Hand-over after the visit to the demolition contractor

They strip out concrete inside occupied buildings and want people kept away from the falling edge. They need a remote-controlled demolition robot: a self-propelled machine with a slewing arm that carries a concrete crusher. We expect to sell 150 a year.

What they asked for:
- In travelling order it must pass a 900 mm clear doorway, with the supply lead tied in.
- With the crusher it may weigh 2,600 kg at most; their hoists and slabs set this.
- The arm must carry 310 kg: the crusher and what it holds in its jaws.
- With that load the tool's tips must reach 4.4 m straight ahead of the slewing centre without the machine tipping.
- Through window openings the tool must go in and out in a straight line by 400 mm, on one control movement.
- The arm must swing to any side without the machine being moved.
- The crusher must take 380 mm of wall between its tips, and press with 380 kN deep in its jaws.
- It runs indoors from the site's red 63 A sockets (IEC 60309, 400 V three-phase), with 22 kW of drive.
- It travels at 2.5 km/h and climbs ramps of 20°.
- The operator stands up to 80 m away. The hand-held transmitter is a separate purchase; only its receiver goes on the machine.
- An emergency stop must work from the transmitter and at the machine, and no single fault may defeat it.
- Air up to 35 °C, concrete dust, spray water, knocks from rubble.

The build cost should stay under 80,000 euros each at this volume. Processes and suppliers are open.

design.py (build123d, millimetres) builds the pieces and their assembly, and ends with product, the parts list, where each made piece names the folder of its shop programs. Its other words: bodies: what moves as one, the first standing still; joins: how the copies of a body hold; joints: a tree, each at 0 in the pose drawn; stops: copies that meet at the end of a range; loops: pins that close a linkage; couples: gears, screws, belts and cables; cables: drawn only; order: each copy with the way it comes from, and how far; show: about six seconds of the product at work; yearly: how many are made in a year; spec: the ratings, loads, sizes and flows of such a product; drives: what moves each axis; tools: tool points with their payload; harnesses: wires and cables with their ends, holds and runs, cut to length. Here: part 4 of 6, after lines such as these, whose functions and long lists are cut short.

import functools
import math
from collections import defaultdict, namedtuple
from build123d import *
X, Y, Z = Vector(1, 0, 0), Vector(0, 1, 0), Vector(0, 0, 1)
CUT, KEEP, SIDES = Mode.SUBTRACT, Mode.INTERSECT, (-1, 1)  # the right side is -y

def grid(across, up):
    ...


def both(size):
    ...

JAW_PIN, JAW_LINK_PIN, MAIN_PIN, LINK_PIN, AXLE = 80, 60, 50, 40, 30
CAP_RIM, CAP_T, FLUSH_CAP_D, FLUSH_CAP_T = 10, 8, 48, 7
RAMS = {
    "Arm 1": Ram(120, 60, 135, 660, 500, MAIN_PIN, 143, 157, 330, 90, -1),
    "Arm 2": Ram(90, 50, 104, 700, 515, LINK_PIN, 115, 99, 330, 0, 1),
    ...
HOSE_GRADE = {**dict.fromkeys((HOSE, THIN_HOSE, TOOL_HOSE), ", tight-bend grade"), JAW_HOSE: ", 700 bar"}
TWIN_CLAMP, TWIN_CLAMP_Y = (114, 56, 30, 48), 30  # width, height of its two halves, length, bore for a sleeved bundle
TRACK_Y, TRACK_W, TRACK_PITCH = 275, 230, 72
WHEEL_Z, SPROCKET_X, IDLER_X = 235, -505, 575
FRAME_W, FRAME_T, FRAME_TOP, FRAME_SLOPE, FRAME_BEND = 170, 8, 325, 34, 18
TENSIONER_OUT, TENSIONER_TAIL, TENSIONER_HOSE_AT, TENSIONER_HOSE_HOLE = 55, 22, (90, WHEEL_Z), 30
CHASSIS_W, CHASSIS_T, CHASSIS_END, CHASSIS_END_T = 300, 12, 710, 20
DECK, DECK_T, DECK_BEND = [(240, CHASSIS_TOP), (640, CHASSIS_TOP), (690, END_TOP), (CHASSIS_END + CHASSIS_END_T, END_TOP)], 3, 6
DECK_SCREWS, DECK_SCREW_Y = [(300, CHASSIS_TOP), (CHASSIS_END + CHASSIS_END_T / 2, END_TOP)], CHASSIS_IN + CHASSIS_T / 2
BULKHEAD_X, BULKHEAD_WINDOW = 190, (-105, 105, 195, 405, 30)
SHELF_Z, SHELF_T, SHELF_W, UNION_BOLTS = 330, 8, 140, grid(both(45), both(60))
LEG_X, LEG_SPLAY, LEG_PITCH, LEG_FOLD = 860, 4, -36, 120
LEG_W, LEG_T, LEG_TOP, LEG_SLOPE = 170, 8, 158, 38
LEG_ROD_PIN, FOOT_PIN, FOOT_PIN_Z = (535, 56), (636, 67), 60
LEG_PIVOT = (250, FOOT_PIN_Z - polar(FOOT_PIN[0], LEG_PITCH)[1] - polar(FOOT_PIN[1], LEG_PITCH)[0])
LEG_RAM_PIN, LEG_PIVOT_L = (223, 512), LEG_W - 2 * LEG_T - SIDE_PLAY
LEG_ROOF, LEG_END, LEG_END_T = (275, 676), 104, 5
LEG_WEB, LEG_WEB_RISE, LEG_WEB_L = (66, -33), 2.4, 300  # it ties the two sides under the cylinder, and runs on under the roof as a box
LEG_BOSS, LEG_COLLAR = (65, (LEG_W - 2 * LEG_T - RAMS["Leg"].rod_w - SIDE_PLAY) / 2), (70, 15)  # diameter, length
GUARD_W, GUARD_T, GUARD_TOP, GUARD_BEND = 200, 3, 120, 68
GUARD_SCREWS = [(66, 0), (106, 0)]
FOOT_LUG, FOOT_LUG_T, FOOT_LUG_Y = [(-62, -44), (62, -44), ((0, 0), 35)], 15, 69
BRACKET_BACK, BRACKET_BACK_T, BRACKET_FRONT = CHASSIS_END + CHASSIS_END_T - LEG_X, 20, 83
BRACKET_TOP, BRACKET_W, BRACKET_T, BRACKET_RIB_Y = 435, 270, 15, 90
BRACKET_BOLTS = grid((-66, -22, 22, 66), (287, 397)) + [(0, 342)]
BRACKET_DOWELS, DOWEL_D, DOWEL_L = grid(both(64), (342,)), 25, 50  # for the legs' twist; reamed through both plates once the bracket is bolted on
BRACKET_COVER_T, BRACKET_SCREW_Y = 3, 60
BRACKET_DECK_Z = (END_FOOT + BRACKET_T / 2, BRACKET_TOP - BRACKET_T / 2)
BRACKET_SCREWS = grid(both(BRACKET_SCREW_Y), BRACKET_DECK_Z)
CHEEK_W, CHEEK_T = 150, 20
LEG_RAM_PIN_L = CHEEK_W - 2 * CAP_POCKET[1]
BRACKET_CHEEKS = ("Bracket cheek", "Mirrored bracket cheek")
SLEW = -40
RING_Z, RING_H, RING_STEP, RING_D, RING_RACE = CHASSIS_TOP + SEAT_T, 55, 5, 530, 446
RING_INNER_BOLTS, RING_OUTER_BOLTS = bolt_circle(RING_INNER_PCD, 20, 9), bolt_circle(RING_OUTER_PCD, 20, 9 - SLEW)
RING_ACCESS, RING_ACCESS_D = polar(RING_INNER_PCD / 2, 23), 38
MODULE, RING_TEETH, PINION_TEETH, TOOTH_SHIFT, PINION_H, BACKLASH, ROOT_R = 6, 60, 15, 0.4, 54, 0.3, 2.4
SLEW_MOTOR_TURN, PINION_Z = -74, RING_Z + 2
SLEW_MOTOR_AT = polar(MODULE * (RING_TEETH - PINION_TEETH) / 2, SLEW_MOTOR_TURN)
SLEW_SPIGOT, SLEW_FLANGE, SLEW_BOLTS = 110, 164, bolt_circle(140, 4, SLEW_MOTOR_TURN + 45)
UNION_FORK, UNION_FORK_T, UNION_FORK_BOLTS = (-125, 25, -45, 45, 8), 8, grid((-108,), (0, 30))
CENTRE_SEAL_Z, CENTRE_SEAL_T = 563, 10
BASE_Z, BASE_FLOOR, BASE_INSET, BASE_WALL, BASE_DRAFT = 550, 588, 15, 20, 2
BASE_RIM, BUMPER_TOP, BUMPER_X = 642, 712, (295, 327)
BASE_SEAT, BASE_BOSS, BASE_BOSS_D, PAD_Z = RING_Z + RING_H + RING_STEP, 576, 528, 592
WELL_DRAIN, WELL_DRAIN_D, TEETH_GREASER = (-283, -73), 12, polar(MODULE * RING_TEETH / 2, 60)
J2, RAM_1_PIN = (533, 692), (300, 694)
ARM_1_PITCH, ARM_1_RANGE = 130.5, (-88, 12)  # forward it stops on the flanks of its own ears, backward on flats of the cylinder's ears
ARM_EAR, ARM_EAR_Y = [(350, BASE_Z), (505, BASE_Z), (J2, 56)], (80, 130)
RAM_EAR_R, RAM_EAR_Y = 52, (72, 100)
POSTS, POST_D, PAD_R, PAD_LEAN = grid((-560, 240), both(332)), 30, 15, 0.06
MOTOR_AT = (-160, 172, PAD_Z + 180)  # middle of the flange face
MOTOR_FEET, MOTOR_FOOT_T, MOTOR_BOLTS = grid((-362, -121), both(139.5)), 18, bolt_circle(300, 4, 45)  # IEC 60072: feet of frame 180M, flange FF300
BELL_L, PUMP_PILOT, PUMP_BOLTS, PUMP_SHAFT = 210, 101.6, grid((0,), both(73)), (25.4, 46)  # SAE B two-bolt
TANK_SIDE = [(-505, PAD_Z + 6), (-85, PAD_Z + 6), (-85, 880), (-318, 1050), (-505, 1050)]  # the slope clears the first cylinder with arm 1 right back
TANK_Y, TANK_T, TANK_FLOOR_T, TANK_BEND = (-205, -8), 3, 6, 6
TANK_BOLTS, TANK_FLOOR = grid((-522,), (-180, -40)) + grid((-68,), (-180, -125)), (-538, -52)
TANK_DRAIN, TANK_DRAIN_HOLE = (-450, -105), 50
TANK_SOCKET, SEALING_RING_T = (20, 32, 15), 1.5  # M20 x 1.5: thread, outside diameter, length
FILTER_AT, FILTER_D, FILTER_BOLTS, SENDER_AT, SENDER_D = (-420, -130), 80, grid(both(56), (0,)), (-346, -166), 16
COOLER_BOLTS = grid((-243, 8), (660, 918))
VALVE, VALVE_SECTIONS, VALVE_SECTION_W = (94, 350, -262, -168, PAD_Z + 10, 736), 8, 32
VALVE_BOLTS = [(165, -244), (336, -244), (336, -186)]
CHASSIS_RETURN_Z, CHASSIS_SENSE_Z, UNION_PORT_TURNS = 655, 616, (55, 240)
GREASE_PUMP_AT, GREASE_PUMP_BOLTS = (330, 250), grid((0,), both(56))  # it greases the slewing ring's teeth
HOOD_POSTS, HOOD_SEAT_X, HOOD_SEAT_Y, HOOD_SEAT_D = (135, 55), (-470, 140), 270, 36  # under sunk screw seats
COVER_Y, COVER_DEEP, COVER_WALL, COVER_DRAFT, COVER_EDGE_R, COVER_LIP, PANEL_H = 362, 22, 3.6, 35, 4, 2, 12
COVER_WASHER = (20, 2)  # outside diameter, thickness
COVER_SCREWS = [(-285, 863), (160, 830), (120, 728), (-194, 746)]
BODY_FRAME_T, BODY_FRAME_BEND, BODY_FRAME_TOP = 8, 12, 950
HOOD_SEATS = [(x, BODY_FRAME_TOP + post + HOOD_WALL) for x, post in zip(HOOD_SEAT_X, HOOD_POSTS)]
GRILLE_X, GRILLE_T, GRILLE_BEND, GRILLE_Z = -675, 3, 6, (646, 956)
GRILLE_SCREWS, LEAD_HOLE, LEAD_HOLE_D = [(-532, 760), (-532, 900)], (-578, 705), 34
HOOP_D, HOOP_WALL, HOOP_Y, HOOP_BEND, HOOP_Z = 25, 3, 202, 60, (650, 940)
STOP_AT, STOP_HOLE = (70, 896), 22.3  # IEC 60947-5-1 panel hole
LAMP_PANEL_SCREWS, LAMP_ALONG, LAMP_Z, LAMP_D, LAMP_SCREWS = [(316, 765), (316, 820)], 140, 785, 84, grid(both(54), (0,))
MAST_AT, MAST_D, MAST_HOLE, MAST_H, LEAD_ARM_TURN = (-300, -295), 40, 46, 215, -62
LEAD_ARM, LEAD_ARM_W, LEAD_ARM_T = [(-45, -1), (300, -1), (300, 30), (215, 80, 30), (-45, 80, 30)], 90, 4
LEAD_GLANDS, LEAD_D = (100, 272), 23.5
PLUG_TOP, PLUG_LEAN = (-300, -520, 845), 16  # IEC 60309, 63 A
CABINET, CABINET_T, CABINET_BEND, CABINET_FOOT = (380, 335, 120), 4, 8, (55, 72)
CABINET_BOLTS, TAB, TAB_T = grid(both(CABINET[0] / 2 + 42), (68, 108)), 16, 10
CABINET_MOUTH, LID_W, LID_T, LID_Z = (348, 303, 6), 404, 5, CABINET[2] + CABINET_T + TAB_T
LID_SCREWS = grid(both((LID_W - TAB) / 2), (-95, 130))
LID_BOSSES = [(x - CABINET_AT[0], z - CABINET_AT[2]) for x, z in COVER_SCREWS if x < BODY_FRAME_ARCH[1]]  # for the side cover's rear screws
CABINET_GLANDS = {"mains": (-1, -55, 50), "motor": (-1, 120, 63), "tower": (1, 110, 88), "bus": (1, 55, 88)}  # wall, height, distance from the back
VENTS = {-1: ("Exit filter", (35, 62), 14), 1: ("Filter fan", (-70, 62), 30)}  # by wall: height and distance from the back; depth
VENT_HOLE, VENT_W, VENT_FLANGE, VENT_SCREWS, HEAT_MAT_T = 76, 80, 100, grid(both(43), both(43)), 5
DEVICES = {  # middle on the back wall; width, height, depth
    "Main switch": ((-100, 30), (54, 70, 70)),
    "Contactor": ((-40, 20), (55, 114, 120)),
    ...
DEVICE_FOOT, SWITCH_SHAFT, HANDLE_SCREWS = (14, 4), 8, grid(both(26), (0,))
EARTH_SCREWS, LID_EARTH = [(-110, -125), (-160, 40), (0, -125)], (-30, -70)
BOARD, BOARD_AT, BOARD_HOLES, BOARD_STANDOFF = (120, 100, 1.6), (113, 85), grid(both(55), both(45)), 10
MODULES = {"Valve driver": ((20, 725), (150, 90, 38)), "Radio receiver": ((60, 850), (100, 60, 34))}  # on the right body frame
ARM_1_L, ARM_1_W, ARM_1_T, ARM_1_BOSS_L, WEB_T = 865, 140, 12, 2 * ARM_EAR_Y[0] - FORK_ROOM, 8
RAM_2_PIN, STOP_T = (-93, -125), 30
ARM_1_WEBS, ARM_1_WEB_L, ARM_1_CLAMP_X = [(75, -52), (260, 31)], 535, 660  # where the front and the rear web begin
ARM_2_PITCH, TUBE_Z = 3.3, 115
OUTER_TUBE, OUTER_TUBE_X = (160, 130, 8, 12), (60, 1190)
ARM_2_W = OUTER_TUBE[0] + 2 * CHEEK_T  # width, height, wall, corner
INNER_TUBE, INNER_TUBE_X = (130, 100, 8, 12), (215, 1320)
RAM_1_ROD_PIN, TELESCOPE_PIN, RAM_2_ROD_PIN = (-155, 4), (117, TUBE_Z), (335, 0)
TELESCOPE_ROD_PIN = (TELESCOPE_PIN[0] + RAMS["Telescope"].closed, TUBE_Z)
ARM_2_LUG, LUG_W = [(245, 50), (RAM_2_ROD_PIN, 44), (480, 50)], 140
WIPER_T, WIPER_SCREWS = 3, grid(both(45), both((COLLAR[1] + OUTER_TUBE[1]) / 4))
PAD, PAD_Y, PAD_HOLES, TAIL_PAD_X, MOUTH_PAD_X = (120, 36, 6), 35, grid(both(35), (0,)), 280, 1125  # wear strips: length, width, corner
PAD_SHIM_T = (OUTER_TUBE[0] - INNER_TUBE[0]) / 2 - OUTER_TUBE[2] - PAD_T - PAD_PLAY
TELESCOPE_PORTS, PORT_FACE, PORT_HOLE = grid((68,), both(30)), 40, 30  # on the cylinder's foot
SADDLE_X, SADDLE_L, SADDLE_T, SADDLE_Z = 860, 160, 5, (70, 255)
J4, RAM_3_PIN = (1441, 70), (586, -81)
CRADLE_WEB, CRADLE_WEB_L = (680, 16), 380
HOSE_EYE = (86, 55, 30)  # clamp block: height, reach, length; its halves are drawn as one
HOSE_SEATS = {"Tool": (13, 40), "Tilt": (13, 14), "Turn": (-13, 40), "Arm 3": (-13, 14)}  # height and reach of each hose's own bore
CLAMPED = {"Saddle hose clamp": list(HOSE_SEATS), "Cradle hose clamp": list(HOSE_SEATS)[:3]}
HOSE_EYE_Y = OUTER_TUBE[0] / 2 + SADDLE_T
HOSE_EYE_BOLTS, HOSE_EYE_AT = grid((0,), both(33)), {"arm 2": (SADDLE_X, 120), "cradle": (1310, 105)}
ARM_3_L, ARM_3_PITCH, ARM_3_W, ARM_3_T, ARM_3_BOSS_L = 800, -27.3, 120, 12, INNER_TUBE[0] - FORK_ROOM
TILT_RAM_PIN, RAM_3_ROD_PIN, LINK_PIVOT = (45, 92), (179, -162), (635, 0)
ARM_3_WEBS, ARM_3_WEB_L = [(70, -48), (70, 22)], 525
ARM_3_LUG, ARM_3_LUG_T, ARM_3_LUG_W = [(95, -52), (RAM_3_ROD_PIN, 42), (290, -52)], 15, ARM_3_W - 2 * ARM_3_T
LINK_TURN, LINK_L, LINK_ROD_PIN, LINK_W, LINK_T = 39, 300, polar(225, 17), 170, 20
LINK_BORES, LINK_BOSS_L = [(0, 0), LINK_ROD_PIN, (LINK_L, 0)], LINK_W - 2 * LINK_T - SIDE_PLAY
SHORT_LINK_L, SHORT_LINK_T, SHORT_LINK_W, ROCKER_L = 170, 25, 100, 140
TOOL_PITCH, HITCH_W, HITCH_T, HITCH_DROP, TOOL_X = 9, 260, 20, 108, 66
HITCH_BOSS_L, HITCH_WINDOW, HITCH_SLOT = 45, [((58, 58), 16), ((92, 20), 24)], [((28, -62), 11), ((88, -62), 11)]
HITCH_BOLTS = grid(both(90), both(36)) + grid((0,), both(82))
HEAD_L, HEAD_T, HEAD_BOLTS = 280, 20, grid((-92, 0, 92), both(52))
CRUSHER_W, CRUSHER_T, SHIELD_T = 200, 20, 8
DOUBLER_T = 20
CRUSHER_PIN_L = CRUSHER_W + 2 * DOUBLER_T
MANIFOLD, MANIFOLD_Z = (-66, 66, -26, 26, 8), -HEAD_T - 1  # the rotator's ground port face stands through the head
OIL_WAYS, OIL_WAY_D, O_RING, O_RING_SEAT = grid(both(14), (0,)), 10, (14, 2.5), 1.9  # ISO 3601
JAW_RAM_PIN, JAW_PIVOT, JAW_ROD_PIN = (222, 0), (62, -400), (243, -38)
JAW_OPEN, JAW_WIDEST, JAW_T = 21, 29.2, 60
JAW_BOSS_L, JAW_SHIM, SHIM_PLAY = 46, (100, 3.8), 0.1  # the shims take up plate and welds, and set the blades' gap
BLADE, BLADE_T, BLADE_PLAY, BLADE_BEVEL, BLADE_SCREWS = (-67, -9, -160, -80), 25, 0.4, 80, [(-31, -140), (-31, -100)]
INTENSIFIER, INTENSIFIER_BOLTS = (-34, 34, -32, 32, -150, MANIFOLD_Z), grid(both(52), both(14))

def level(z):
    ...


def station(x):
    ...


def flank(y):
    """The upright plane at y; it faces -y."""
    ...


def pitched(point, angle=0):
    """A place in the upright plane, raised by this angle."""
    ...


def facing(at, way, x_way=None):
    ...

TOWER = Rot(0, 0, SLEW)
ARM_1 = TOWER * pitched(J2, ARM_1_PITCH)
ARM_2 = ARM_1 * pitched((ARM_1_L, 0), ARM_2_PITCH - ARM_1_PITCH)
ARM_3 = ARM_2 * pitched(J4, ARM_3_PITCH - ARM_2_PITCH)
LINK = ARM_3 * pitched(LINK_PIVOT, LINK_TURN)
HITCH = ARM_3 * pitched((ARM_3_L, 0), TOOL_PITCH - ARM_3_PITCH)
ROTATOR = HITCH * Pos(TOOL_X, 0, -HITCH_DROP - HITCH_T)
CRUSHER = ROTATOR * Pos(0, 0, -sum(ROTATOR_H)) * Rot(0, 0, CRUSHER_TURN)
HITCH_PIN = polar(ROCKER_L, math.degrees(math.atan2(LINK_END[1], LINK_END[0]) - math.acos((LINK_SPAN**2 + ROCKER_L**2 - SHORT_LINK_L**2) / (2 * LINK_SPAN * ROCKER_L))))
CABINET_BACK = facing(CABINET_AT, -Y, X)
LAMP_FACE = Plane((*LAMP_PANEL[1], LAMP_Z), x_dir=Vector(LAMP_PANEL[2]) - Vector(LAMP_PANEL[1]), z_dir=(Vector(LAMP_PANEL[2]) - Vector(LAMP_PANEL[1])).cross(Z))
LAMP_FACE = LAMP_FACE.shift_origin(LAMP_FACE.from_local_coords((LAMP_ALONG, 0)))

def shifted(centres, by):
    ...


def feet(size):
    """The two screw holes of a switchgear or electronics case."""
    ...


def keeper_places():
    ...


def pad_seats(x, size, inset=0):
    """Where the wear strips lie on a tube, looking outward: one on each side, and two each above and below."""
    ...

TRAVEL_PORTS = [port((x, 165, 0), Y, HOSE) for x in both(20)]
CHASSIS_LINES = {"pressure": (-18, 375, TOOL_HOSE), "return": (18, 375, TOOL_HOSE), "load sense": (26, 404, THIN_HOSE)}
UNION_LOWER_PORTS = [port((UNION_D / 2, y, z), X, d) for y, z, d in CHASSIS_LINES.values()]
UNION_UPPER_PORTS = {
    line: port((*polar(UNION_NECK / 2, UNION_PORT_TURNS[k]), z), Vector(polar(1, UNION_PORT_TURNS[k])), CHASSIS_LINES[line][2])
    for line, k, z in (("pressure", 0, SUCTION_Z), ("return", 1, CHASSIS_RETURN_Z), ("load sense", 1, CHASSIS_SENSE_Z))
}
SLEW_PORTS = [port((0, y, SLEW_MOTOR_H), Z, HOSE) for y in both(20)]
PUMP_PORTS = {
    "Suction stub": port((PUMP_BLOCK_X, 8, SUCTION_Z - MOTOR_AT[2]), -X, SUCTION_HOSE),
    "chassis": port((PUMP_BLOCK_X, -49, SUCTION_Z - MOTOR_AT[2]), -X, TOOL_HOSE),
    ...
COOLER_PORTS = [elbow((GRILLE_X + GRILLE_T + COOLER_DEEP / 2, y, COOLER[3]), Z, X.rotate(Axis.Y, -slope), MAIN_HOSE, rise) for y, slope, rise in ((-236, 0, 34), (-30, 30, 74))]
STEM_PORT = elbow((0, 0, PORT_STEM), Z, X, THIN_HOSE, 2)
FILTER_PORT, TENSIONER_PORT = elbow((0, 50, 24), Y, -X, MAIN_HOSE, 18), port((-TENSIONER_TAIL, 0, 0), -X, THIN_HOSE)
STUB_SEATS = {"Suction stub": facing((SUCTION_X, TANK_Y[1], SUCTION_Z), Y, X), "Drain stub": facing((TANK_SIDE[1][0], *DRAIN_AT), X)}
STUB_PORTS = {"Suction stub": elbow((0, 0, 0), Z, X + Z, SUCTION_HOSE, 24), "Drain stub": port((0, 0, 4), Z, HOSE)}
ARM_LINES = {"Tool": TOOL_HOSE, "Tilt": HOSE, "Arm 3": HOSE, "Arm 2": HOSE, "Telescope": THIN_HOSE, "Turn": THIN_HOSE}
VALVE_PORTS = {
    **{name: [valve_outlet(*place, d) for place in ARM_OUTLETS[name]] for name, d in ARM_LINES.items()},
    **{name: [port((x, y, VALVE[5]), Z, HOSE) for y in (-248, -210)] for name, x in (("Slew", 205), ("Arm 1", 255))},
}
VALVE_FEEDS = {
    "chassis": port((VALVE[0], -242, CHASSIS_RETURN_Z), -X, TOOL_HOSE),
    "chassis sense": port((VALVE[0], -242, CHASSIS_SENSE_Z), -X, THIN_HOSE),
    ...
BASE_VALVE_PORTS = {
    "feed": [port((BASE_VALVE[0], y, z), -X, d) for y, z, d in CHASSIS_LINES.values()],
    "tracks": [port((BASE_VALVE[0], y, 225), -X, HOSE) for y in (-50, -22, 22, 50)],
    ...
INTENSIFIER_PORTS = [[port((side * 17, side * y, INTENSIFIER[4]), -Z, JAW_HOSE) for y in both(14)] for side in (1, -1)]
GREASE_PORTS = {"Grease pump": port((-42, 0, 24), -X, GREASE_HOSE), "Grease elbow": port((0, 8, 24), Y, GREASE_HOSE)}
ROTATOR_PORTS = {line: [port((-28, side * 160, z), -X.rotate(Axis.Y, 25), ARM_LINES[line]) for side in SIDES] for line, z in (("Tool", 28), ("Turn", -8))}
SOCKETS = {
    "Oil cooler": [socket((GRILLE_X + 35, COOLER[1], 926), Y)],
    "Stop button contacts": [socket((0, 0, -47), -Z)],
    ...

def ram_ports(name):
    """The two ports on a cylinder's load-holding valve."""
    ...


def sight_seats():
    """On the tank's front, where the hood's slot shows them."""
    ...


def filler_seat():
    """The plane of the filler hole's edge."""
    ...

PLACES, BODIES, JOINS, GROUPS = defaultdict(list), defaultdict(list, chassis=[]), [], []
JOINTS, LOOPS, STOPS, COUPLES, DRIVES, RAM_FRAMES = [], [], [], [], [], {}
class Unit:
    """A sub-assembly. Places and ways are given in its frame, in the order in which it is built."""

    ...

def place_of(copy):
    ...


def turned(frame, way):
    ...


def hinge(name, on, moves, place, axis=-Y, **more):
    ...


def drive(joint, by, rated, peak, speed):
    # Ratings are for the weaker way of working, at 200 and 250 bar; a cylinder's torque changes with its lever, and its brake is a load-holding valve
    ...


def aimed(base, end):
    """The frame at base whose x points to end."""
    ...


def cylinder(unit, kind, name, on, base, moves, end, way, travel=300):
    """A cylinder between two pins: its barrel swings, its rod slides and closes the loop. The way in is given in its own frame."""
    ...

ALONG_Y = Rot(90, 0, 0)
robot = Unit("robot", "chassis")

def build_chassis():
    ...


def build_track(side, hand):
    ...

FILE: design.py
def build_outriggers(turn, end):
    frame = Rot(0, 0, turn) * Pos(LEG_X, 0, 0)
    bracket = Unit(f"{end} bracket", "chassis", frame)
    back = bracket.put("Bracket back", Pos(BRACKET_BACK, 0, 0))
    decks = [bracket.put("Bracket deck", Pos(0, 0, z), X, weld=[back]) for z in BRACKET_DECK_Z]
    corners = []
    for side in SIDES:
        splayed = Rot(0, 0, -side * LEG_SPLAY)
        rib = bracket.put("Bracket rib", splayed * Pos(0, side * (BRACKET_RIB_Y + BRACKET_T / 2), 0), Y * side, weld=[back, *decks])
        corner = Unit(f"{end} {'left' if (side > 0) == (turn == 0) else 'right'} leg", "chassis", frame * splayed * Rot(0, 0, side * 90))
        corner.steps = bracket.steps
        cheeks = [corner.put(piece, Pos(0, y, 0), X, weld=[rib]) for piece, y in zip(BRACKET_CHEEKS, both((CHEEK_W - CHEEK_T) / 2))]
        corners.append((side, corner, corner.put("Leg pivot boss", pitched(LEG_PIVOT, -150) * ALONG_Y, Y * -side, weld=cheeks)))
    for _, corner, boss in corners:
        corner.greased(LINK_PIN, LEG_PIVOT, LEG_PIVOT_L, boss)
    robot.take(bracket, turned(frame, X))
    bracket.steps = robot.steps
    bracket.screw("Bolt M16x40", BRACKET_BOLTS, station(BRACKET_BACK + BRACKET_BACK_T))
    for at in BRACKET_DOWELS:
        bracket.put("Dowel 25x50", facing((CHASSIS_END - LEG_X, *at), X), X, DOWEL_L, press=[back, f"Chassis end-{1 + turn // 180}"])
    bracket.put("Bracket cover", Pos(BRACKET_FRONT, 0, 0), X)
    bracket.screw("Button screw M6x12", BRACKET_SCREWS, station(BRACKET_FRONT + BRACKET_COVER_T))

    for side, corner, _ in corners:
        name, lowered, corner.steps = corner.name, pitched(LEG_PIVOT, LEG_PITCH), robot.steps
        leg = Unit(f"{name} weldment", name, corner.frame * lowered)
        channel_ = leg.put("Leg")
        for y in both(LEG_W / 2 - LEG_T - LEG_BOSS[1] / 2):
            leg.put("Leg rod boss", Pos(0, y, 0) * pitched(LEG_ROD_PIN) * ALONG_Y, -Z, weld=[channel_])
        leg.pair("Leg collar", (LEG_W + LEG_COLLAR[1]) / 2, weld=[channel_])
        leg.put("Leg web", pitched(LEG_WEB, LEG_WEB_RISE), -Z, weld=[channel_])
        leg.put("Leg end", Pos(LEG_ROOF[1], 0, 0), X, weld=[channel_])
        ram = cylinder(corner, "Leg", name, "chassis", corner.frame * pitched(LEG_RAM_PIN), name, leg.frame * pitched(LEG_ROD_PIN), Z)
        corner.pin(LINK_PIN, LEG_RAM_PIN_L, LEG_RAM_PIN, way=-side, flush=True)
        corner.take(leg, turned(lowered, X), 640)
        corner.pin(LINK_PIN, LEG_W + 2 * LEG_COLLAR[1], (0, 0), name, lowered, way=-side)
        corner.pin(LINK_PIN, LEG_W, LEG_ROD_PIN, name, lowered)
        foot = Unit(name.replace("leg", "foot"), name.replace("leg", "foot"), leg.frame * pitched(FOOT_PIN, -LEG_PITCH))
        skid = foot.put("Foot skid", Pos(0, 0, -FOOT_PIN_Z))
        for y in both(FOOT_LUG_Y):
            foot.put("Foot lug", Pos(0, y, 0), weld=[skid])
        foot.put("Foot pad", Pos(0, 0, -FOOT_PIN_Z), -Z, glue=[skid])
        corner.take(foot, turned(lowered, -Z), 150)
        corner.pin(LINK_PIN, LEG_W, FOOT_PIN, name, lowered, necked="Foot pin")
        guard = Unit(name, f"{name} barrel", RAM_FRAMES[name][0])
        guard.steps = robot.steps
        guard.put("Leg guard")
        guard.screw("Button screw M10x16", GUARD_SCREWS, level(GUARD_TOP))
        hinge(name, "chassis", name, leg.frame, range=[0, LEG_FOLD])
        hinge(foot.name, name, foot.name, foot.frame, range=[-12, 12], holds_by="load", after={name: 10})
        drive(name, ram, 10800, 13500, 15)


def build_slew():
    robot.put_unit([("Rotary union body", Location()), ("Rotary union spindle", TOWER, "tower")], Z, 400)
    robot.screw("Bolt M8x20", UNION_BOLTS, level(SHELF_Z + 12))
    for turn in (0, 180):
        half = on("chassis", Rot(0, 0, turn))
        half.put("Chassis deck")
        for x, z in DECK_SCREWS:
            half.screw("Button screw M6x12", grid((x,), both(DECK_SCREW_Y)), level(z + DECK_T))
    mesh = Rot(0, 0, SLEW + SLEW_MOTOR_TURN)
    ring = robot.put_unit([("Inner slewing ring", Pos(0, 0, RING_Z)), ("Outer slewing ring", TOWER * Pos(0, 0, RING_Z), "tower")], Z, 300)
    robot.screw("Bolt M16x75", RING_INNER_BOLTS, level(RING_Z + RING_H))
    tower.put("Baseplate")
    over = defaultdict(list)  # the bolts over each track frame, and those over the chassis, which go in after a quarter turn of the baseplate
    for at in RING_OUTER_BOLTS:
        y = tower.point(at)[1]
        over[math.copysign(abs(y) > CHASSIS_W / 2, y)].append(at)
    for side in (*SIDES, 0):
        tower.washered("Bolt M16x90", "Washer 16", over[side], level(RING_Z + RING_STEP), -1, then=side and turned(TOWER.inverse(), Y * side * 600))
    tower.put("Access plug", Pos(*RING_ACCESS, BASE_FLOOR), travel=20, press=["Baseplate-1"])
    for turn in (0, 180):
        tower.put("Centre seal", Pos(0, 0, CENTRE_SEAL_Z) * Rot(0, 0, turn), Z, 40, then=turned(Rot(0, 0, turn), Y * 80), glue=["Baseplate-1"])
    tower.put("Grease elbow", Pos(*TEETH_GREASER, BASE_BOSS) * Rot(0, 0, -30), travel=12)
    tower.put("Union fork", Pos(0, 0, BASE_BOSS), -X, 70)
    tower.screw("Bolt M8x20", UNION_FORK_BOLTS, level(BASE_BOSS + UNION_FORK_T))
    unit = Unit("slew drive", "slew pinion", TOWER * Pos(*SLEW_MOTOR_AT, 0))
    keyed = Pos(0, 0, PINION_Z) * TOWER.inverse() * mesh
    motor = unit.put_unit([("Slew motor", Pos(0, 0, BASE_BOSS), "tower"), ("Slew motor shaft", keyed)], Z, 100)
    pinion = unit.put("Slew pinion", keyed, -Z, 80)
    unit.put("Pin cap 40", facing((0, 0, PINION_Z), -Z), -Z, 20)
    unit.screw("Bolt M12x25", [(0, 0)], level(PINION_Z - CAP_T), -1)
    tower.take(unit)
    tower.screw("Bolt M12x35", shifted(SLEW_BOLTS, SLEW_MOTOR_AT), level(BASE_BOSS + 16))
    hinge("slew", "chassis", "tower", Pos(0, 0, BASE_SEAT), Z, range=[-180 - SLEW, 180 - SLEW])  # it turns without end
    hinge("slew pinion", "tower", "slew pinion", unit.frame * keyed, Z)
    COUPLES.append({"follows": "slew pinion", "drive": "slew", "ratio": -RING_TEETH / PINION_TEETH, "between": [pinion, ring[0]]})
    drive("slew", motor, 4500, 5500, 36)

def build_tank():
    tank, roof = Unit("oil tank", "tower", TOWER), TANK_SIDE[-1][1]
    floor = tank.put("Tank floor", Pos(0, 0, PAD_Z))
    shell = tank.put("Tank shell", weld=[floor])
    _, inner = [tank.put(piece, Pos(0, y - side * TANK_T / 2, 0), Y * side, weld=[floor, shell]) for piece, side, y in zip(("Tank side", "Tank inner side"), SIDES, TANK_Y)]
    tank.put("Filter flange", Pos(*FILTER_AT, roof), weld=[shell])
    for (stub, seat), wall in zip(STUB_SEATS.items(), (inner, shell)):
        tank.put(stub, seat, turned(seat, Z), weld=[wall])
    seats = [("Drain plug", Plane((*TANK_DRAIN, PAD_Z), z_dir=-Z), floor)] + [("Sight glass", seat, shell) for seat in sight_seats()]
    for _, seat, wall in seats:
        tank.put("Tank socket", seat.offset(TANK_SOCKET[2]).location, seat.z_dir, weld=[wall])
    for piece, seat, _ in seats:
        tank.put("Sealing ring", seat.offset(TANK_SOCKET[2] + SEALING_RING_T).location, seat.z_dir, 20)
        tank.put(piece, seat.offset(TANK_SOCKET[2] + SEALING_RING_T).location, seat.z_dir, 20)
    tank.put("Return filter", Pos(*FILTER_AT, roof + 12))
    tank.screw("Bolt M8x20", shifted(FILTER_BOLTS, FILTER_AT), level(roof + 22))
    tank.put("Oil sender", Pos(*SENDER_AT, roof + 12))
    tower.take(tank, Z, 500)
    tower.screw("Bolt M10x25", TANK_BOLTS, level(PAD_Z + TANK_FLOOR_T))


def build_power_unit():
    unit = Unit("motor and pump", "tower", TOWER * Pos(MOTOR_AT))
    motor = unit.put_unit([("Motor stator", Location()), ("Motor rotor", Location(), "pump shaft")], Z, 100)
    unit.put("Coupling", way=X, body="pump shaft")
    unit.put("Bell housing", way=X)
    for at in MOTOR_BOLTS:
        unit.washered("Bolt M16x55", "Heavy washer 16", [at], station(-20), -1, then=Vector(0, *at))
    unit.put_unit([("Pump", Pos(BELL_L, 0, 0)), ("Pump shaft", Pos(BELL_L, 0, 0), "pump shaft")], X, 100)
    unit.screw("Bolt M12x30", PUMP_BOLTS, station(BELL_L + 14), then=Y * -200)
    tower.take(unit)
    tower.washered("Bolt M12x45", "Heavy washer 12", shifted(MOTOR_FEET, MOTOR_AT), level(PAD_Z + MOTOR_FOOT_T))
    hinge("pump", "tower", "pump shaft", unit.frame, X)
    DRIVES.append({"joint": "pump", "by": motor, "rated": 143, "peak": 380, "speed": 8820})
    drive("arm 1", cylinder(tower, "Arm 1", "arm 1", "tower", TOWER * pitched(RAM_1_PIN), "arm 2", ARM_2 * pitched(RAM_1_ROD_PIN), X), 25000, 31000, 20)
    tower.pin(MAIN_PIN, 2 * RAM_EAR_Y[1], RAM_1_PIN)
    tower.put("Tower valve block")
    tower.screw("Bolt M10x160", VALVE_BOLTS, level(VALVE[5]))
    tower.put("Grease pump", Pos(*GREASE_PUMP_AT, PAD_Z))
    tower.screw("Bolt M8x20", shifted(GREASE_PUMP_BOLTS, GREASE_PUMP_AT), level(PAD_Z + 8))


def gland(unit, piece, place, wall):
    out = turned(place, Z)
    unit.put(piece, place, out, 20)
    unit.put("Gland nut", place * Pos(0, 0, -wall), -out, 12)


def build_cabinet():
    box = Unit("cabinet", "tower", TOWER * CABINET_BACK)
    case = box.put("Cabinet")
    ends = [box.put(f"{end} cabinet wall", Pos(side * (CABINET[0] - CABINET_T) / 2, 0, 0), weld=[case]) for side, end in zip(SIDES, ("Rear", "Front"))]
    rim = box.put("Cabinet rim", Pos(0, 0, CABINET[2]), weld=[case, *ends])
    for centres, z, under in ((LID_SCREWS, LID_Z - TAB_T, rim), (EARTH_SCREWS, CABINET_T, case)):
        for at in centres:
            box.put("Cabinet tab", Pos(*at, z), weld=[under])
    box.put("Lid gasket", Pos(0, 0, LID_Z - TAB_T - 1), glue=[rim])  # drawn unsqueezed
    box.put("Heat mat", Pos(0, 0, -HEAT_MAT_T), -Z, glue=[case])
    for wall, (piece, at, _) in VENTS.items():
        face = Plane((wall * CABINET[0] / 2, *at), x_dir=Z * -wall, z_dir=X * wall)
        box.put(piece, face.location, face.z_dir, 40)
        box.screw("Cap screw M4x8", VENT_SCREWS, face.offset(DEVICE_FOOT[1]))
    for name, (middle, size) in DEVICES.items():
        box.put(name, Pos(*middle, CABINET_T))
        box.screw("Cap screw M4x8", shifted(feet(size), middle), level(CABINET_T + DEVICE_FOOT[1]))
    box.screw("Button screw M6x8", EARTH_SCREWS, level(CABINET_T + TAB_T))
    for at in shifted(BOARD_HOLES, BOARD_AT):
        box.put("Board standoff", Pos(*at, CABINET_T))
    box.put("Control board", Pos(*BOARD_AT, CABINET_T + BOARD_STANDOFF))
    box.screw("Cap screw M3x6", shifted(BOARD_HOLES, BOARD_AT), level(CABINET_T + BOARD_STANDOFF + BOARD[2]))
    for wall, up, out in CABINET_GLANDS.values():
        gland(box, "Cable gland" if wall > 0 else "Mains gland", facing((wall * CABINET[0] / 2, up, out), X * wall), CABINET_T)
    tower.take(box, Z, 500)
    box.steps = robot.steps
    box.screw("Bolt M8x20", CABINET_BOLTS, flank(CABINET_T - CABINET[1] / 2), -1)

    lid = Unit("cabinet lid", "tower", box.frame * Pos(0, 0, LID_Z))
    plate, switch = lid.put("Cabinet lid"), DEVICES["Main switch"][0]
    for at in LID_BOSSES:
        lid.put("Lid boss", Pos(*at, LID_T), weld=[plate])
    lid.put("Cabinet tab", Pos(*LID_EARTH, -TAB_T), -Z, weld=[plate])
    lid.screw("Button screw M6x8", [LID_EARTH], level(-TAB_T), -1)
    lid.put("Switch handle", Pos(*switch, LID_T))
    lid.screw("Cap screw M4x8", shifted(HANDLE_SCREWS, switch), level(LID_T + DEVICE_FOOT[1]))
    box.take(lid, Y, 55, then=Z * 100)
    box.steps[-1]["turn"] = {"at": lid.point(Y * -CABINET[1] / 2), "axis": lid.way(X), "angle": 5}  # it tips out, and lifts over the baseplate's rim
    box.screw("Button screw M6x12", LID_SCREWS, level(LID_Z + LID_T))


def build_body_frames():
    for side, hand in zip(SIDES, ("Right", "Left")):
        unit = Unit(f"{hand.lower()} body frame", "tower", TOWER)
        unit.put(f"{hand} body frame")
        for (x, _), piece in zip(HOOD_SEATS, ("Long hood post", "Short hood post")):
            unit.put(piece, Pos(x, side * HOOD_SEAT_Y, BODY_FRAME_TOP))
            unit.screw("Bolt M8x20", [(x, side * HOOD_SEAT_Y)], level(BODY_FRAME_TOP - BODY_FRAME_T), -1)
        unit.put(f"{hand} lamp panel", way=X)
        unit.screw("Button screw M6x14", LAMP_PANEL_SCREWS, flank(side * COVER_Y), -side)
        face = lamp_face(side)
        JOINS.append([*unit.put_unit([("Work lamp", face.location), ("Work lamp lens", face.location)], face.z_dir, 80), "glue"])
        unit.screw("Cap screw M4x10", LAMP_SCREWS, face.offset(4))
        if side < 0:
            unit.put("Lead mast", Pos(*MAST_AT, BODY_FRAME_TOP + MAST_H / 2))
            unit.screw("Bolt M12x25", [MAST_AT], level(BODY_FRAME_TOP - BODY_FRAME_T), -1)
            for name, ((x, z), size) in MODULES.items():
                back = Plane((x, BODY_FRAME_T - COVER_Y, z), x_dir=-X, z_dir=Y)
                unit.put(name, back.location, Y, 60)
                unit.screw("Cap screw M4x8", feet(size), back.offset(DEVICE_FOOT[1]))
        tower.take(unit, Y * side)
        tower.screw("Bolt M10x25", [at for at in POSTS if at[1] * side > 0], level(BASE_RIM + BODY_FRAME_T))

    rear = Unit("rear grille", "tower", TOWER)
    grille = rear.put("Grille")
    hoop = rear.put("Hoop", Pos(GRILLE_X - HOOP_D / 2, 0, 0), -X, weld=[grille])
    for y in both(HOOP_Y):
        rear.put("Tube plug", Pos(GRILLE_X - HOOP_D / 2, y, HOOP_Z[0]), -Z, 30, press=[hoop])
    rear.put("Oil cooler", way=X)
    rear.screw("Button screw M8x12", COOLER_BOLTS, station(GRILLE_X), -1)
    button = facing((GRILLE_X, *STOP_AT), -X, Y)
    rear.put("Stop button", button, -X, 40)
    rear.put("Stop button contacts", button, X, 40)
    rear.put("Grommet", facing((LEAD_HOLE[0], -COVER_Y - GRILLE_T, LEAD_HOLE[1]), -Y), -Y, 30)
    tower.take(rear, -X)
    for side in SIDES:
        tower.screw("Button screw M8x12", GRILLE_SCREWS, flank(side * (COVER_Y + GRILLE_T)), -side)


def on(body, frame):
    """The robot's own order of assembly, seen from one of its links."""
    unit = Unit(body, body, frame)
    unit.steps = robot.steps
    return unit


def build_arm_1():
    arm = Unit("arm 1 weldment", "arm 1", ARM_1)
    right = arm.put("Arm 1 side", Pos(0, (ARM_1_T - ARM_1_W) / 2, 0))
    webs = [arm.put("Arm 1 web", pitched(at), Y, weld=[right]) for at in ARM_1_WEBS]
    left = arm.put("Arm 1 side", Pos(0, (ARM_1_W - ARM_1_T) / 2, 0), Y, weld=webs)
    bosses = {x: arm.put("Arm 1 boss", pitched((x, 0), turn) * ALONG_Y, Y, weld=[right, left]) for x, turn in ((0, 180), (ARM_1_L, -60))}
    for (piece, at), (side, plate) in grid(zip(("Front stop", "Back stop"), ARM_1_RANGE), list(zip(SIDES, (right, left)))):
        stop = arm.put(piece, Pos(0, side * (ARM_1_W + STOP_T) / 2, 0), Y * side, weld=[plate])
        STOPS.append({"joint": "arm 1", "at": at, "between": [stop, "Baseplate-1"]})
    for x, boss in bosses.items():
        arm.greased(MAIN_PIN, (x, 0), ARM_1_BOSS_L, boss, "Bush" if x else "Long bush")
    tower.take(arm)
    tower.shims(J2, ARM_1_BOSS_L, Z)
    tower.pin(MAIN_PIN, 2 * ARM_EAR_Y[1], J2)
    hinge("arm 1", "tower", "arm 1", ARM_1, range=list(ARM_1_RANGE))


def build_arm_2():
    arm = Unit("arm 2", "arm 2", ARM_2)
    tube = arm.put("Outer tube")
    arm.pair("Arm 2 cheek", (OUTER_TUBE[0] + CHEEK_T) / 2, weld=[tube])
    for y in both((LUG_W - CHEEK_T) / 2):
        arm.put("Arm 2 lug", Pos(0, y, 0), -Z, weld=[tube])
    arm.put("Hose saddle", weld=[tube])
    arm.put("Collar", Pos(OUTER_TUBE_X[1], 0, TUBE_Z), X, weld=[tube])

    slide = Unit("telescope", "telescope", ARM_2)
    inner = slide.put("Inner tube")
    slide.put("Cradle web", pitched(CRADLE_WEB), -Z, weld=slide.pair("Cradle", (INNER_TUBE[0] + CHEEK_T) / 2, weld=[inner]))
    mouth = Plane((OUTER_TUBE_X[1], 0, TUBE_Z), x_dir=Y, z_dir=X)
    wiper = [slide.put(piece, Pos(mouth.origin + X * x), -X, 1100, "arm 2") for piece, x in (("Wiper frame", WIPER_T), ("Wiper", 0))]
    for face in pad_seats(TAIL_PAD_X, INNER_TUBE):
        slide.put("Tail shim", face.location, face.z_dir, 30)
        slide.put("Tail pad", face.offset(PAD_SHIM_T).location, face.z_dir, 30, press=[inner])
    arm.take(slide, X, 1100)
    for face in pad_seats(MOUTH_PAD_X, OUTER_TUBE, OUTER_TUBE[2]):
        for piece, under in (("Pad shim", 0), ("Mouth pad", PAD_SHIM_T)):
            arm.put(piece, face.offset(-under).location, X, 130, then=face.z_dir * 15)
            arm.steps[-1]["aside"] = {copy: arm.way(X * 200) for copy in BODIES["telescope"] + wiper}
        arm.screw("Button screw M8x12", PAD_HOLES, face.offset(OUTER_TUBE[2]))
    arm.nipples(tube)
    arm.screw("Button screw M6x14", WIPER_SCREWS, mouth.offset(2 * WIPER_T))
    ram = arm.put_unit([("Telescope barrel", pitched(TELESCOPE_PIN)), ("Telescope rod", pitched(TELESCOPE_ROD_PIN), "telescope")], -X, 1500)
    arm.pin(LINK_PIN, ARM_2_W, TELESCOPE_PIN)
    arm.pin(LINK_PIN, INNER_TUBE[0] + 2 * CHEEK_T, TELESCOPE_ROD_PIN, "telescope")
    RAM_FRAMES["telescope"] = ARM_2 * pitched(TELESCOPE_PIN), ram[0]
    for x, y in TELESCOPE_PORTS:
        arm.put("Port stem", facing((TELESCOPE_PIN[0] + x, y, TUBE_Z - PORT_FACE), -Z, Vector(-x, -y / 2, 0)), -Z, 50)
    for (body, (x, z), piece), side in grid(zip(("arm 2", "telescope"), HOSE_EYE_AT.values(), CLAMPED), SIDES):
        clamp = Unit(body, body, ARM_2 * facing((x, side * HOSE_EYE_Y, z), Y * side, Z))
        clamp.steps = arm.steps
        clamp.put(piece, travel=40)
        clamp.screw("Bolt M8x70", [at[::-1] for at in HOSE_EYE_BOLTS], level(HOSE_EYE[1]))

    link = on("arm 2", ARM_2)
    link.take(arm)
    link.shims((0, 0), ARM_1_BOSS_L, Z)
    link.pin(MAIN_PIN, ARM_2_W, (0, 0))
    link.pin(MAIN_PIN, ARM_2_W, RAM_1_ROD_PIN)
    hinge("arm 2", "arm 1", "arm 2", ARM_2, range=[-14, 85])  # with arm 1 near either end, the first cylinder's stroke ends this range sooner
    drive("arm 2", cylinder(link, "Arm 2", "arm 2", "arm 1", ARM_1 * pitched(RAM_2_PIN), "arm 2", ARM_2 * pitched(RAM_2_ROD_PIN), -X - Z), 30000, 38000, 20)
    on("arm 1", ARM_1).pin(LINK_PIN, ARM_1_W + 2 * STOP_T, RAM_2_PIN)
    link.pin(LINK_PIN, LUG_W, RAM_2_ROD_PIN)
    stroke = RAMS["Telescope"].stroke
    JOINTS.append({"name": "telescope", "type": "slide", "on": "arm 2", "moves": "telescope", "at": link.point((OUTER_TUBE_X[1], 0, TUBE_Z)), "axis": link.way(X), "range": [0, stroke]})
    STOPS.extend({"joint": "telescope", "at": at, "between": ram} for at in (0, stroke))
    drive("telescope", ram, 23000, 28800, 150)


def build_arm_3():
    arm = Unit("arm 3 weldment", "arm 3", ARM_3)
    right = arm.put("Arm 3 side", Pos(0, (ARM_3_T - ARM_3_W) / 2, 0))
    webs = [arm.put("Arm 3 web", pitched(at), Y, weld=[right]) for at in ARM_3_WEBS]
    left = arm.put("Arm 3 side", Pos(0, (ARM_3_W - ARM_3_T) / 2, 0), Y, weld=webs)
    for y, plate in zip(both((ARM_3_LUG_W - ARM_3_LUG_T) / 2), (right, left)):  # 8 mm fillets along the foot, both flanks and the side plate's lower edge
        arm.put("Arm 3 lug", Pos(0, y, 0), -Z, weld=[webs[0], plate])
    seats = [("Arm 3 boss", MAIN_PIN, (0, 0), 45), ("Arm 3 boss", MAIN_PIN, (ARM_3_L, 0), 60), ("Link boss", LINK_PIN, LINK_PIVOT, -135)]
    for d, at, boss in [(d, at, arm.put(piece, pitched(at, turn) * ALONG_Y, Y, weld=[right, left])) for piece, d, at, turn in seats]:
        arm.greased(d, at, ARM_3_BOSS_L if d == MAIN_PIN else LINK_BOSS_L, boss)
    cradle, link = on("telescope", ARM_2), on("arm 3", ARM_3)
    cradle.take(arm, X)
    cradle.shims(J4, ARM_3_BOSS_L, Z)
    cradle.pin(MAIN_PIN, INNER_TUBE[0] + 2 * CHEEK_T, J4)
    hinge("arm 3", "telescope", "arm 3", ARM_3, range=[-70, 55])
    drive("arm 3", cylinder(link, "Arm 3", "arm 3", "telescope", ARM_2 * pitched(RAM_3_PIN), "arm 3", ARM_3 * pitched(RAM_3_ROD_PIN), -Z, 150), 12000, 15000, 30)
    cradle.pin(LINK_PIN, INNER_TUBE[0] + 2 * CHEEK_T, RAM_3_PIN)
    link.pin(LINK_PIN, ARM_3_LUG_W, RAM_3_ROD_PIN, flush=True)


def build_crusher():
    tool = Unit("crusher", "crusher", CRUSHER)
    head = tool.put("Crusher head")
    for side in SIDES:
        plate = tool.put("Crusher side", Pos(0, side * (CRUSHER_W - CRUSHER_T) / 2, 0), Y * side, weld=[head])
        outside = Pos(0, side * (CRUSHER_W + DOUBLER_T) / 2, 0)
        tool.put("Pivot doubler", outside, Y * side, weld=[plate])
        for at, turn in keeper_places()[:2]:
            tool.put("Eye doubler", outside * pitched(at, turn), Y * side, weld=[plate])
        tool.put("Crusher shield", Pos(0, side * (CRUSHER_W + SHIELD_T) / 2, 0), Y * side, weld=[plate])
    rotator = tool.put_unit([("Rotator housing", CRUSHER.inverse() * ROTATOR, "hitch"), ("Rotator flange", Location())], Z, 150)
    tool.screw("Bolt M16x40", HEAD_BOLTS, level(-HEAD_T), -1, then=X * 500)
    booster = Unit("intensifier and seals", "crusher", CRUSHER)
    booster.put("Intensifier")
    for at in OIL_WAYS:
        booster.put("O-ring 14x2.5", Pos(*at, MANIFOLD_Z - O_RING_SEAT / 2), travel=20)
    tool.take(booster, -Z, 30, then=X * 500)
    tool.screw("Bolt M10x30", INTENSIFIER_BOLTS, level(MANIFOLD_Z - 12), -1)
    for turn, name in ((0, "front jaw"), (180, "rear jaw")):
        half = CRUSHER * Rot(0, 0, turn)
        jaw = Unit(name, name, half * pitched(JAW_PIVOT, JAW_OPEN))
        body = jaw.put("Jaw")
        for side, hub in zip(SIDES, jaw.pair("Jaw boss", (JAW_T + JAW_BOSS_L) / 2, ALONG_Y, weld=[body])):
            jaw.put(f"Bush {JAW_PIN}", facing(Y * side * (JAW_T / 2 + JAW_BOSS_L), Y * side), Y * side, JAW_T + 5, press=[hub, body])
        jaw.put(f"Bush {JAW_LINK_PIN}", pitched(JAW_ROD_PIN) * ALONG_Y * Pos(0, 0, JAW_T / 2), -Y, JAW_T + 5, press=[body])
        jaw.nipples(body)
        jaw.put("Blade", flank(-BLADE_PLAY).location, -Y, JAW_T)
        jaw.screw("Bolt M12x50", BLADE_SCREWS, flank(JAW_T / 2), -1)
        tool.take(jaw, turned(Rot(0, 0, turn), X - Z))
        for side in SIDES:
            tool.within(Rot(0, 0, turn) * pitched(JAW_PIVOT)).put("Jaw shim", facing(Y * side * (JAW_T / 2 + JAW_BOSS_L + SHIM_PLAY), Y * -side), -Z, 150)
        ram = cylinder(tool, "Jaw", name, "crusher", half * pitched(JAW_RAM_PIN), name, jaw.frame * pitched(JAW_ROD_PIN), Z)
        tool.pin(JAW_LINK_PIN, RAMS["Jaw"].rod_w, JAW_ROD_PIN, f"{name} rod", CRUSHER.inverse() * jaw.frame)
        hinge(name, "crusher", name, jaw.frame, range=[-JAW_OPEN, JAW_WIDEST - JAW_OPEN])
        drive(name, ram, 90000, 96000, 15)
    for at, turn in keeper_places():
        tool.pin(JAW_PIN if at[1] == JAW_PIVOT[1] else JAW_LINK_PIN, CRUSHER_PIN_L, at, turn=turn)
    hinge("crusher turn", "hitch", "crusher", CRUSHER, Z, range=[-180, 180])  # it turns without end
    drive("crusher turn", rotator, 400, 500, 60)

    hitch = Unit("hitch", "hitch", HITCH)
    plate = hitch.put("Hitch plate", Pos(0, 0, -HITCH_DROP))
    for side in SIDES:
        cheek = hitch.put("Hitch side", Pos(0, side * (HITCH_W - HITCH_T) / 2, 0), weld=[plate])
        for piece, at in (("Hitch main boss", (0, 0)), ("Hitch link boss", HITCH_PIN)):
            hitch.put(piece, Pos(0, side * (HITCH_W / 2 - HITCH_T - HITCH_BOSS_L / 2), 0) * pitched(at) * ALONG_Y, weld=[cheek])
    tool.take(hitch)
    hitch.steps = tool.steps
    hitch.screw("Bolt M16x40", shifted(HITCH_BOLTS, (TOOL_X, 0)), level(-HITCH_DROP))
    hitch.steps = robot.steps
    hitch.take(tool, X + Z * -1)
    hitch.shims((0, 0), ARM_3_BOSS_L, Z)
    hitch.pin(MAIN_PIN, HITCH_W, (0, 0))
    hinge("tilt", "arm 3", "hitch", HITCH, range=[-56, 84])


def build_linkage():
    arm, link = on("arm 3", ARM_3), on("curved links", LINK)
    short = Unit("short link", "short link", aimed(LINK * Pos(LINK_L, 0, 0), HITCH * pitched(HITCH_PIN))[0])
    web = short.put("Short link web")
    for x, boss in [(x, short.put("Link boss", Pos(x, 0, 0) * ALONG_Y, Y, weld=[web])) for x in (0, SHORT_LINK_L)]:
        short.greased(LINK_PIN, (x, 0), LINK_BOSS_L, boss)
    robot.take(short)
    on("hitch", HITCH).pin(LINK_PIN, HITCH_W, HITCH_PIN)
    drive("tilt", cylinder(arm, "Tilt", "tilt", "arm 3", ARM_3 * pitched(TILT_RAM_PIN), link.body, LINK * pitched(LINK_ROD_PIN), Z), 6000, 7500, 45)
    arm.pin(LINK_PIN, ARM_3_W, TILT_RAM_PIN)
    for y in both((LINK_W - LINK_T) / 2):
        link.put("Curved link", Pos(0, y, 0))
    for at in LINK_BORES:
        link.pin(LINK_PIN, LINK_W, at)
    hinge("curved links", "arm 3", link.body, LINK)
    hinge("short link", link.body, short.body, short.frame)
    LOOPS.append({"between": [short.body, "hitch"], "at": short.point((SHORT_LINK_L, 0, 0)), "axis": short.way(Y)})


def build_twin_clamps():
    """The arm's hoses are laid in the lower halves, and the upper halves close over them."""
    base, arm, high = on("tower", TOWER * TOWER_CLAMP), on("arm 1", ARM_1 * ARM_1_CLAMP), TWIN_CLAMP[1]
    for half in (Location(), Pos(0, 0, high) * Rot(180, 0, 0)):
        base.put("Twin hose clamp", half, -X, 140, then=Vector(-430, -25, 600))
        arm.put("Twin hose clamp", half, Z, 80)
    arm.screw("Bolt M8x65", [(0, 0)], level(high))
    base.put("Clamp plate", Pos(0, 0, high), -X, 120)
    base.screw("Bolt M8x100", [(0, 0)], level(BASE_Z - BASE_FLOOR), -1)


def cover_screws(piece, centres, plane, way=1):
    """Screws that bear on plastic have a rubber washer."""
    out = plane.z_dir * way
    tower.step([tower.copy("Cover washer", facing(plane.from_local_coords(at), out, plane.x_dir)) for at in centres], out, 30)
    tower.screw(piece, centres, plane.offset(way * COVER_WASHER[1]), way)


def build_covers():
    for side, hand in zip(SIDES, ("Right", "Left")):
        tower.put(f"{hand} side cover", facing((0, side * COVER_Y, 0), Y * side, X), Y * side)
        cover_screws("Button screw M8x14", COVER_SCREWS, flank(side * (COVER_Y + COVER_WALL)), -side)
    tower.put("Hood")
    tower.put("Filler cap", filler_seat(), travel=30)
    for x, z in HOOD_SEATS:
        cover_screws("Button screw M8x16", grid((x,), both(HOOD_SEAT_Y)), level(z))
    arm = Unit("lead support", "tower", TOWER * LEAD_ARM_AT)
    arm.put("Lead arm")
    for x in LEAD_GLANDS:
        gland(arm, "Mains gland", facing((x, 0, 0), -Z), LEAD_ARM_T)
    tower.take(arm, Z, 60)
    tower.screw("Bolt M12x20", [MAST_AT], level(BODY_FRAME_TOP + MAST_H + LEAD_ARM_T))
    tower.put_unit([(piece, PLUG_AT, "mains plug") for piece in ("Mains plug", "Mains plug ring", "Mains coupler")], -Y, 200)
    JOINTS.append({"name": "mains plug", "type": "ball", "on": "tower", "moves": "mains plug", "at": tower.point(PLUG_TOP), "axis": tower.way(turned(PLUG_AT, Z)), "slack": True})


def lamp_face(side):
    flip = lambda v: Vector(v.X, -side * v.Y, v.Z)
    return Plane(flip(LAMP_FACE.origin), x_dir=flip(LAMP_FACE.x_dir), z_dir=flip(LAMP_FACE.z_dir))


LEAD_ARM_AT = Pos(*MAST_AT, BODY_FRAME_TOP + MAST_H) * Rot(0, 0, LEAD_ARM_TURN)
TOWER_CLAMP = Pos(RAM_1_PIN[0], 0, BASE_FLOOR)
ARM_1_CLAMP = facing((ARM_1_CLAMP_X, 0, ARM_1_WEBS[1][1] - WEB_T / 2), -Z, X)
PLUG_AT = Pos(PLUG_TOP) * Rot(0, -PLUG_LEAN, 0)
tower = on("tower", TOWER)
build_chassis()
build_outriggers(0, "front")
build_outriggers(180, "rear")
tracks = [build_track(-1, "right"), build_track(1, "left")]
build_slew()
robot.steps.extend({"put": [track], "in_place": "wound"} for track in tracks)  # they are endless, and are levered on with the idler pushed back
build_tank()
build_power_unit()
build_cabinet()
build_arm_1()
build_body_frames()
build_arm_2()
build_arm_3()
build_crusher()
build_linkage()
build_twin_clamps()
build_covers()


# Hoses and wiring

# Oil: tank, pump, both valve blocks, actuators; back through the tower's block, cooler and filter. The pump's case drains straight to the tank.
# Load sense: the chassis block's signal rises through the union to a shuttle in the tower's block, and the higher of the two goes to the pump.
# 400 V, 63 A from the site's plug: mains lead, main switch (a 50 A breaker), contactor, soft starter, motor cable, 22 kW motor (41 A).
# Earth: from the mains lead to the cabinet, and from there by a wire each to motor, lid and power supply.
# 24 V, 15 A from the power supply, behind a 4 A breaker, to the control board, which splits it:
#   FAN24, 8 A fuse, and AUX24, 4 A fuse: fan, and lamps and grease pump, on the board's low-side outputs, by the tower loom.
#   SAFE24, 6.3 A fuse, through two force-guided stop relays: contactor coil with the filter fan, starter and valve driver (bus loom, then valve loom to the coils).
#   CHASSIS24, 3 A fuse, from SAFE24: chassis valve block (bus loom, slip ring, chassis bus). Slew and travel brakes are spring-applied and released by oil.
#   LOGIC24, 1 A fuse: controller, oil sender and radio receiver.
# Stop: each of the radio's two stop outputs feeds one relay through one contact of the stop button. After a stop the controller
#   lets the relays pull in only on a reset, and only if both channels opened and both relays and the contactor have dropped (READY).

HARNESSES, CORES = [], ("brown", "blue", "white", "black", "grey")
LEADS = {  # cable and amps
    "fan": ("2x1 cable", 5), "right lamp": ("2x0.75 cable", 0.8), "left lamp": ("2x0.75 cable", 0.8), "grease": ("2x0.75 cable", 1),
    "stop": ("4x0.34 cable", 0.05), "sender": ("4x0.34 cable", 0.05), "radio stop": ("2x0.34 cable", 0.05),
    "driver": ("4x1 twisted-pair cable", 3), "slip ring": ("4x0.75 twisted-pair cable", 2), "radio": ("4x0.75 twisted-pair cable", 0.2),
}


def spots(frame, *points):
    return [list((frame * Pos(at)).position) for at in points]


def end(copy, mouth, by="fitting", row=None, **more):
    """A hose's or cable's end on a copy; its mouth is given in that piece's frame."""
    place = place_of(copy)
    return {"on": copy, "by": by, "at": spots(place, mouth[0])[0], "out": list(turned(place, mouth[1])), **({"row": list(turned(place, row))} if row else {}), **more}


def plug(copy, by, which=0, after="@rear grille", **more):
    """A round plug that is wired in the field."""
    return end(copy, SOCKETS[copy.rpartition("-")[0]][which], by, after=after, fitted_in_place=True, **more)


def hold(copy, at, along, kind="by"):
    place = place_of(copy)
    return {kind: copy, "at": spots(place, at)[0], "along": list(turned(place, along))}


def hose_line(d, start, finish):
    return {"kind": "black hydraulic hose" + HOSE_GRADE.get(d, ""), "colour": "black", "d": d, "from": start, "to": finish}


def hose(name, after, start, finish, length, *points):
    """One hose between two (copy, port) pairs."""
    HARNESSES.append({"name": name, "after": after, "ends": {"a": end(*start), "b": end(*finish)}, "runs": [["a", length, *points, "b"]], "cables": [hose_line(start[1].d, "a", "b")]})


def plumb_chassis():
    valve = "Chassis valve block-1"
    for n, (side, hand) in enumerate(zip(SIDES, ("right", "left"))):
        way = [[TENSIONER_HOSE_AT[0], side * y, TENSIONER_HOSE_AT[1]] for y in (CHASSIS_W / 2, TRACK_Y - FRAME_W / 2)]
        hose(f"{hand} tensioner", f"Frame cover-{n + 1}", (valve, BASE_VALVE_PORTS["tensioners"][n]), (f"Track tensioner-{n + 1}", TENSIONER_PORT), 455, *way)
    for line, lower, feed in zip(CHASSIS_LINES, UNION_LOWER_PORTS, BASE_VALVE_PORTS["feed"]):
        hose(f"Lower {line}", "Rotary union body-1", ("Rotary union body-1", lower), (valve, feed), 181)
    for k, line in enumerate("AB"):
        for n, (side, hand) in enumerate(zip(SIDES, ("right", "left"))):
            outlet = BASE_VALVE_PORTS["tracks"][2 * n + k]
            hose(f"{hand} track {line}", "Rotary union body-1", (valve, outlet), (f"Travel motor-{n + 1}", TRAVEL_PORTS[1 - k]), 810 if k == n else 850, [-300, outlet.at.Y * 0.6, WHEEL_Z])
            for way, where in zip(SIDES, ("rear", "front")):
                outlet, barrel = BASE_VALVE_PORTS[f"{where} legs"][2 * n + k], RAM_FRAMES[f"{where} {hand} leg"][1]
                under_shelf = [[-BULKHEAD_X, outlet.at.Y * 2, outlet.at.Z]] * (way < 0)
                points = [*under_shelf, [way * CHASSIS_END, outlet.at.Y, 470], [way * LEG_X, side * 170, 600]]
                hose(f"{where} {hand} leg {line}", "Rotary union body-1", (valve, outlet), (barrel, ram_ports("Leg")[k if way > 0 else 1 - k]), (655 if way > 0 else 1420) + 20 * (k != n), *points)

def plumb_tower():
    valve, pump, union = "Tower valve block-1", "Pump-1", "Rotary union spindle-1"
    for name, stub, length in zip(("Suction", "Case drain"), STUB_PORTS, (280, 182)):
        hose(name, valve, (f"{stub}-1", STUB_PORTS[stub]), (pump, PUMP_PORTS[stub]), length)
    hose("Pressure", valve, (pump, PUMP_PORTS["pressure"]), (valve, VALVE_FEEDS["pressure"]), 219)
    hose("Load sense", valve, (pump, PUMP_PORTS["sense"]), (valve, VALVE_FEEDS["sense"]), 224)
    hose("Chassis pressure", valve, (pump, PUMP_PORTS["chassis"]), (union, UNION_UPPER_PORTS["pressure"]), 157)
    hose("Chassis return", valve, (union, UNION_UPPER_PORTS["return"]), (valve, VALVE_FEEDS["chassis"]), 262, *spots(TOWER, (-36, -182, CHASSIS_RETURN_Z)))
    hose("Chassis load sense", valve, (union, UNION_UPPER_PORTS["load sense"]), (valve, VALVE_FEEDS["chassis sense"]), 260, *spots(TOWER, (-36, -182, CHASSIS_SENSE_Z)))
    hose("Teeth grease", "Grease pump-1", *[(f"{piece}-1", mouth) for piece, mouth in GREASE_PORTS.items()], 180)
    hose("Return", "@rear grille", (valve, VALVE_FEEDS["return"]), ("Oil cooler-1", COOLER_PORTS[0]), 865, *spots(TOWER, (48, -235, 934), (-130, -236, 1004)))
    hose("Cooled oil", "@rear grille", ("Oil cooler-1", COOLER_PORTS[1]), ("Return filter-1", FILTER_PORT), 126)
    for k, line in enumerate("AB"):
        hose(f"Slew {line}", valve, (valve, VALVE_PORTS["Slew"][k]), ("Slew motor-1", SLEW_PORTS[k]), 360)
        hose(f"Arm 1 {line}", valve, (valve, VALVE_PORTS["Arm 1"][k]), ("Arm 1 barrel-1", ram_ports("Arm 1")[k]), 415)


def plumb_arm(k, side, hand, tails, loop):
    """One line of each pair runs under the first cylinder, up inside arm 1 and along this side of arm 2."""
    lane, out = (0, side * TWIN_CLAMP_Y, TWIN_CLAMP[1] / 2), side * (HOSE_EYE_Y + HOSE_EYE[1] / 2)
    ends = {f"{name} valve": end("Tower valve block-1", VALVE_PORTS[name][k]) for name in ARM_LINES}
    ends["Telescope"] = end(f"Port stem-{k + 1}", STEM_PORT)
    for name in ("Arm 2", "Arm 3", "Tilt"):
        ends[name] = end(f"{name} barrel-1", max(ram_ports(name), key=lambda p: side * p.at.Y))
    for name, ports in ROTATOR_PORTS.items():
        ends[name] = end("Rotator housing-1", ports[k])
    seats = {f"{clamp.split()[0]} {name}": hold(f"{clamp}-{k + 1}", (HOSE_SEATS[name][0], 0, HOSE_SEATS[name][1]), Y * side) for clamp, names in CLAMPED.items() for name in names}

    def led(name, frame, *points):
        """A hose keeps its own place among the others."""
        high, reach = HOSE_SEATS[name]
        return spots(frame, *[(x, side * (HOSE_EYE_Y + reach + wider), z + high) for x, wider, z in points])

    HARNESSES.append({
        "name": f"{hand} arm hoses",
        "after": "Twin hose clamp-2",
        "ends": ends,
        "holds": {
            "tower": {**hold("Twin hose clamp-1", lane, X), "after": "Bolt M8x100-1"},
            "arm": {**hold("Twin hose clamp-2", (0, -lane[1], lane[2]), X), "after": "Bolt M8x65-1"},
            **seats,
            "fork": {"at": spots(ARM_2, (SADDLE_X - 200, out, 95))[0], "along": list(turned(ARM_2, X + Z * 0.3))},
        },
        "runs": [
            *[[f"{name} valve", length, "tower"] for name, length in zip(ARM_LINES, tails)],
            {"via": ["tower", loop, *spots(TOWER, (420, lane[1], 572), (478, lane[1], 630)), *spots(ARM_1, (42, lane[1], 52), (110, lane[1], -5), (300, lane[1], -20)), "arm"], "cover": "sleeve"},
            ["arm", 585, *spots(TOWER, (200, lane[1], 1290)), "Arm 2"],
            ["arm", 520, *spots(ARM_1, (790, lane[1], 2), (820, lane[1], 30)), *spots(ARM_2, (-50, lane[1], -45), (-62, side * 24, 20), (0, side * 18, 52), (60, side * 12, 34)), "Telescope"],  # round the pivot
            {"via": ["arm", 965, *spots(TOWER, (70, lane[1], 1290), (165, out * 0.65, 1345), (300, out, 1280), (470, out, 1290)), "fork"], "cover": "sleeve"},
            *[["fork", 208, f"Saddle {name}"] for name in HOSE_SEATS],
            ["Saddle Arm 3", 1000, *led("Arm 3", ARM_2, (1200, 10, -100)), "Arm 3"],
            *[[f"Saddle {name}", 1070, *led(name, ARM_2, (1085, 22, -260)), f"Cradle {name}"] for name in CLAMPED["Cradle hose clamp"]],
            ["Cradle Tilt", 515, *led("Tilt", ARM_2, (1480, -20, 200)), "Tilt"],
            *[[f"Cradle {name}", 1430, *led(name, TOWER, (1600, 10, 1340), (1620, 20, 1000), (1780, 32, 850)), name] for name in ROTATOR_PORTS],
        ],
        "cables": [hose_line(d, f"{name} valve", name) for name, d in ARM_LINES.items()],
    })


def plumb_crusher():
    for n, jaw in enumerate(("Front", "Rear")):
        for k, line in enumerate("AB"):
            hose(f"{jaw} jaw {line}", "Jaw barrel-2", ("Intensifier-1", INTENSIFIER_PORTS[n][k]), (f"Jaw barrel-{n + 1}", ram_ports("Jaw")[1 - k]), 295)
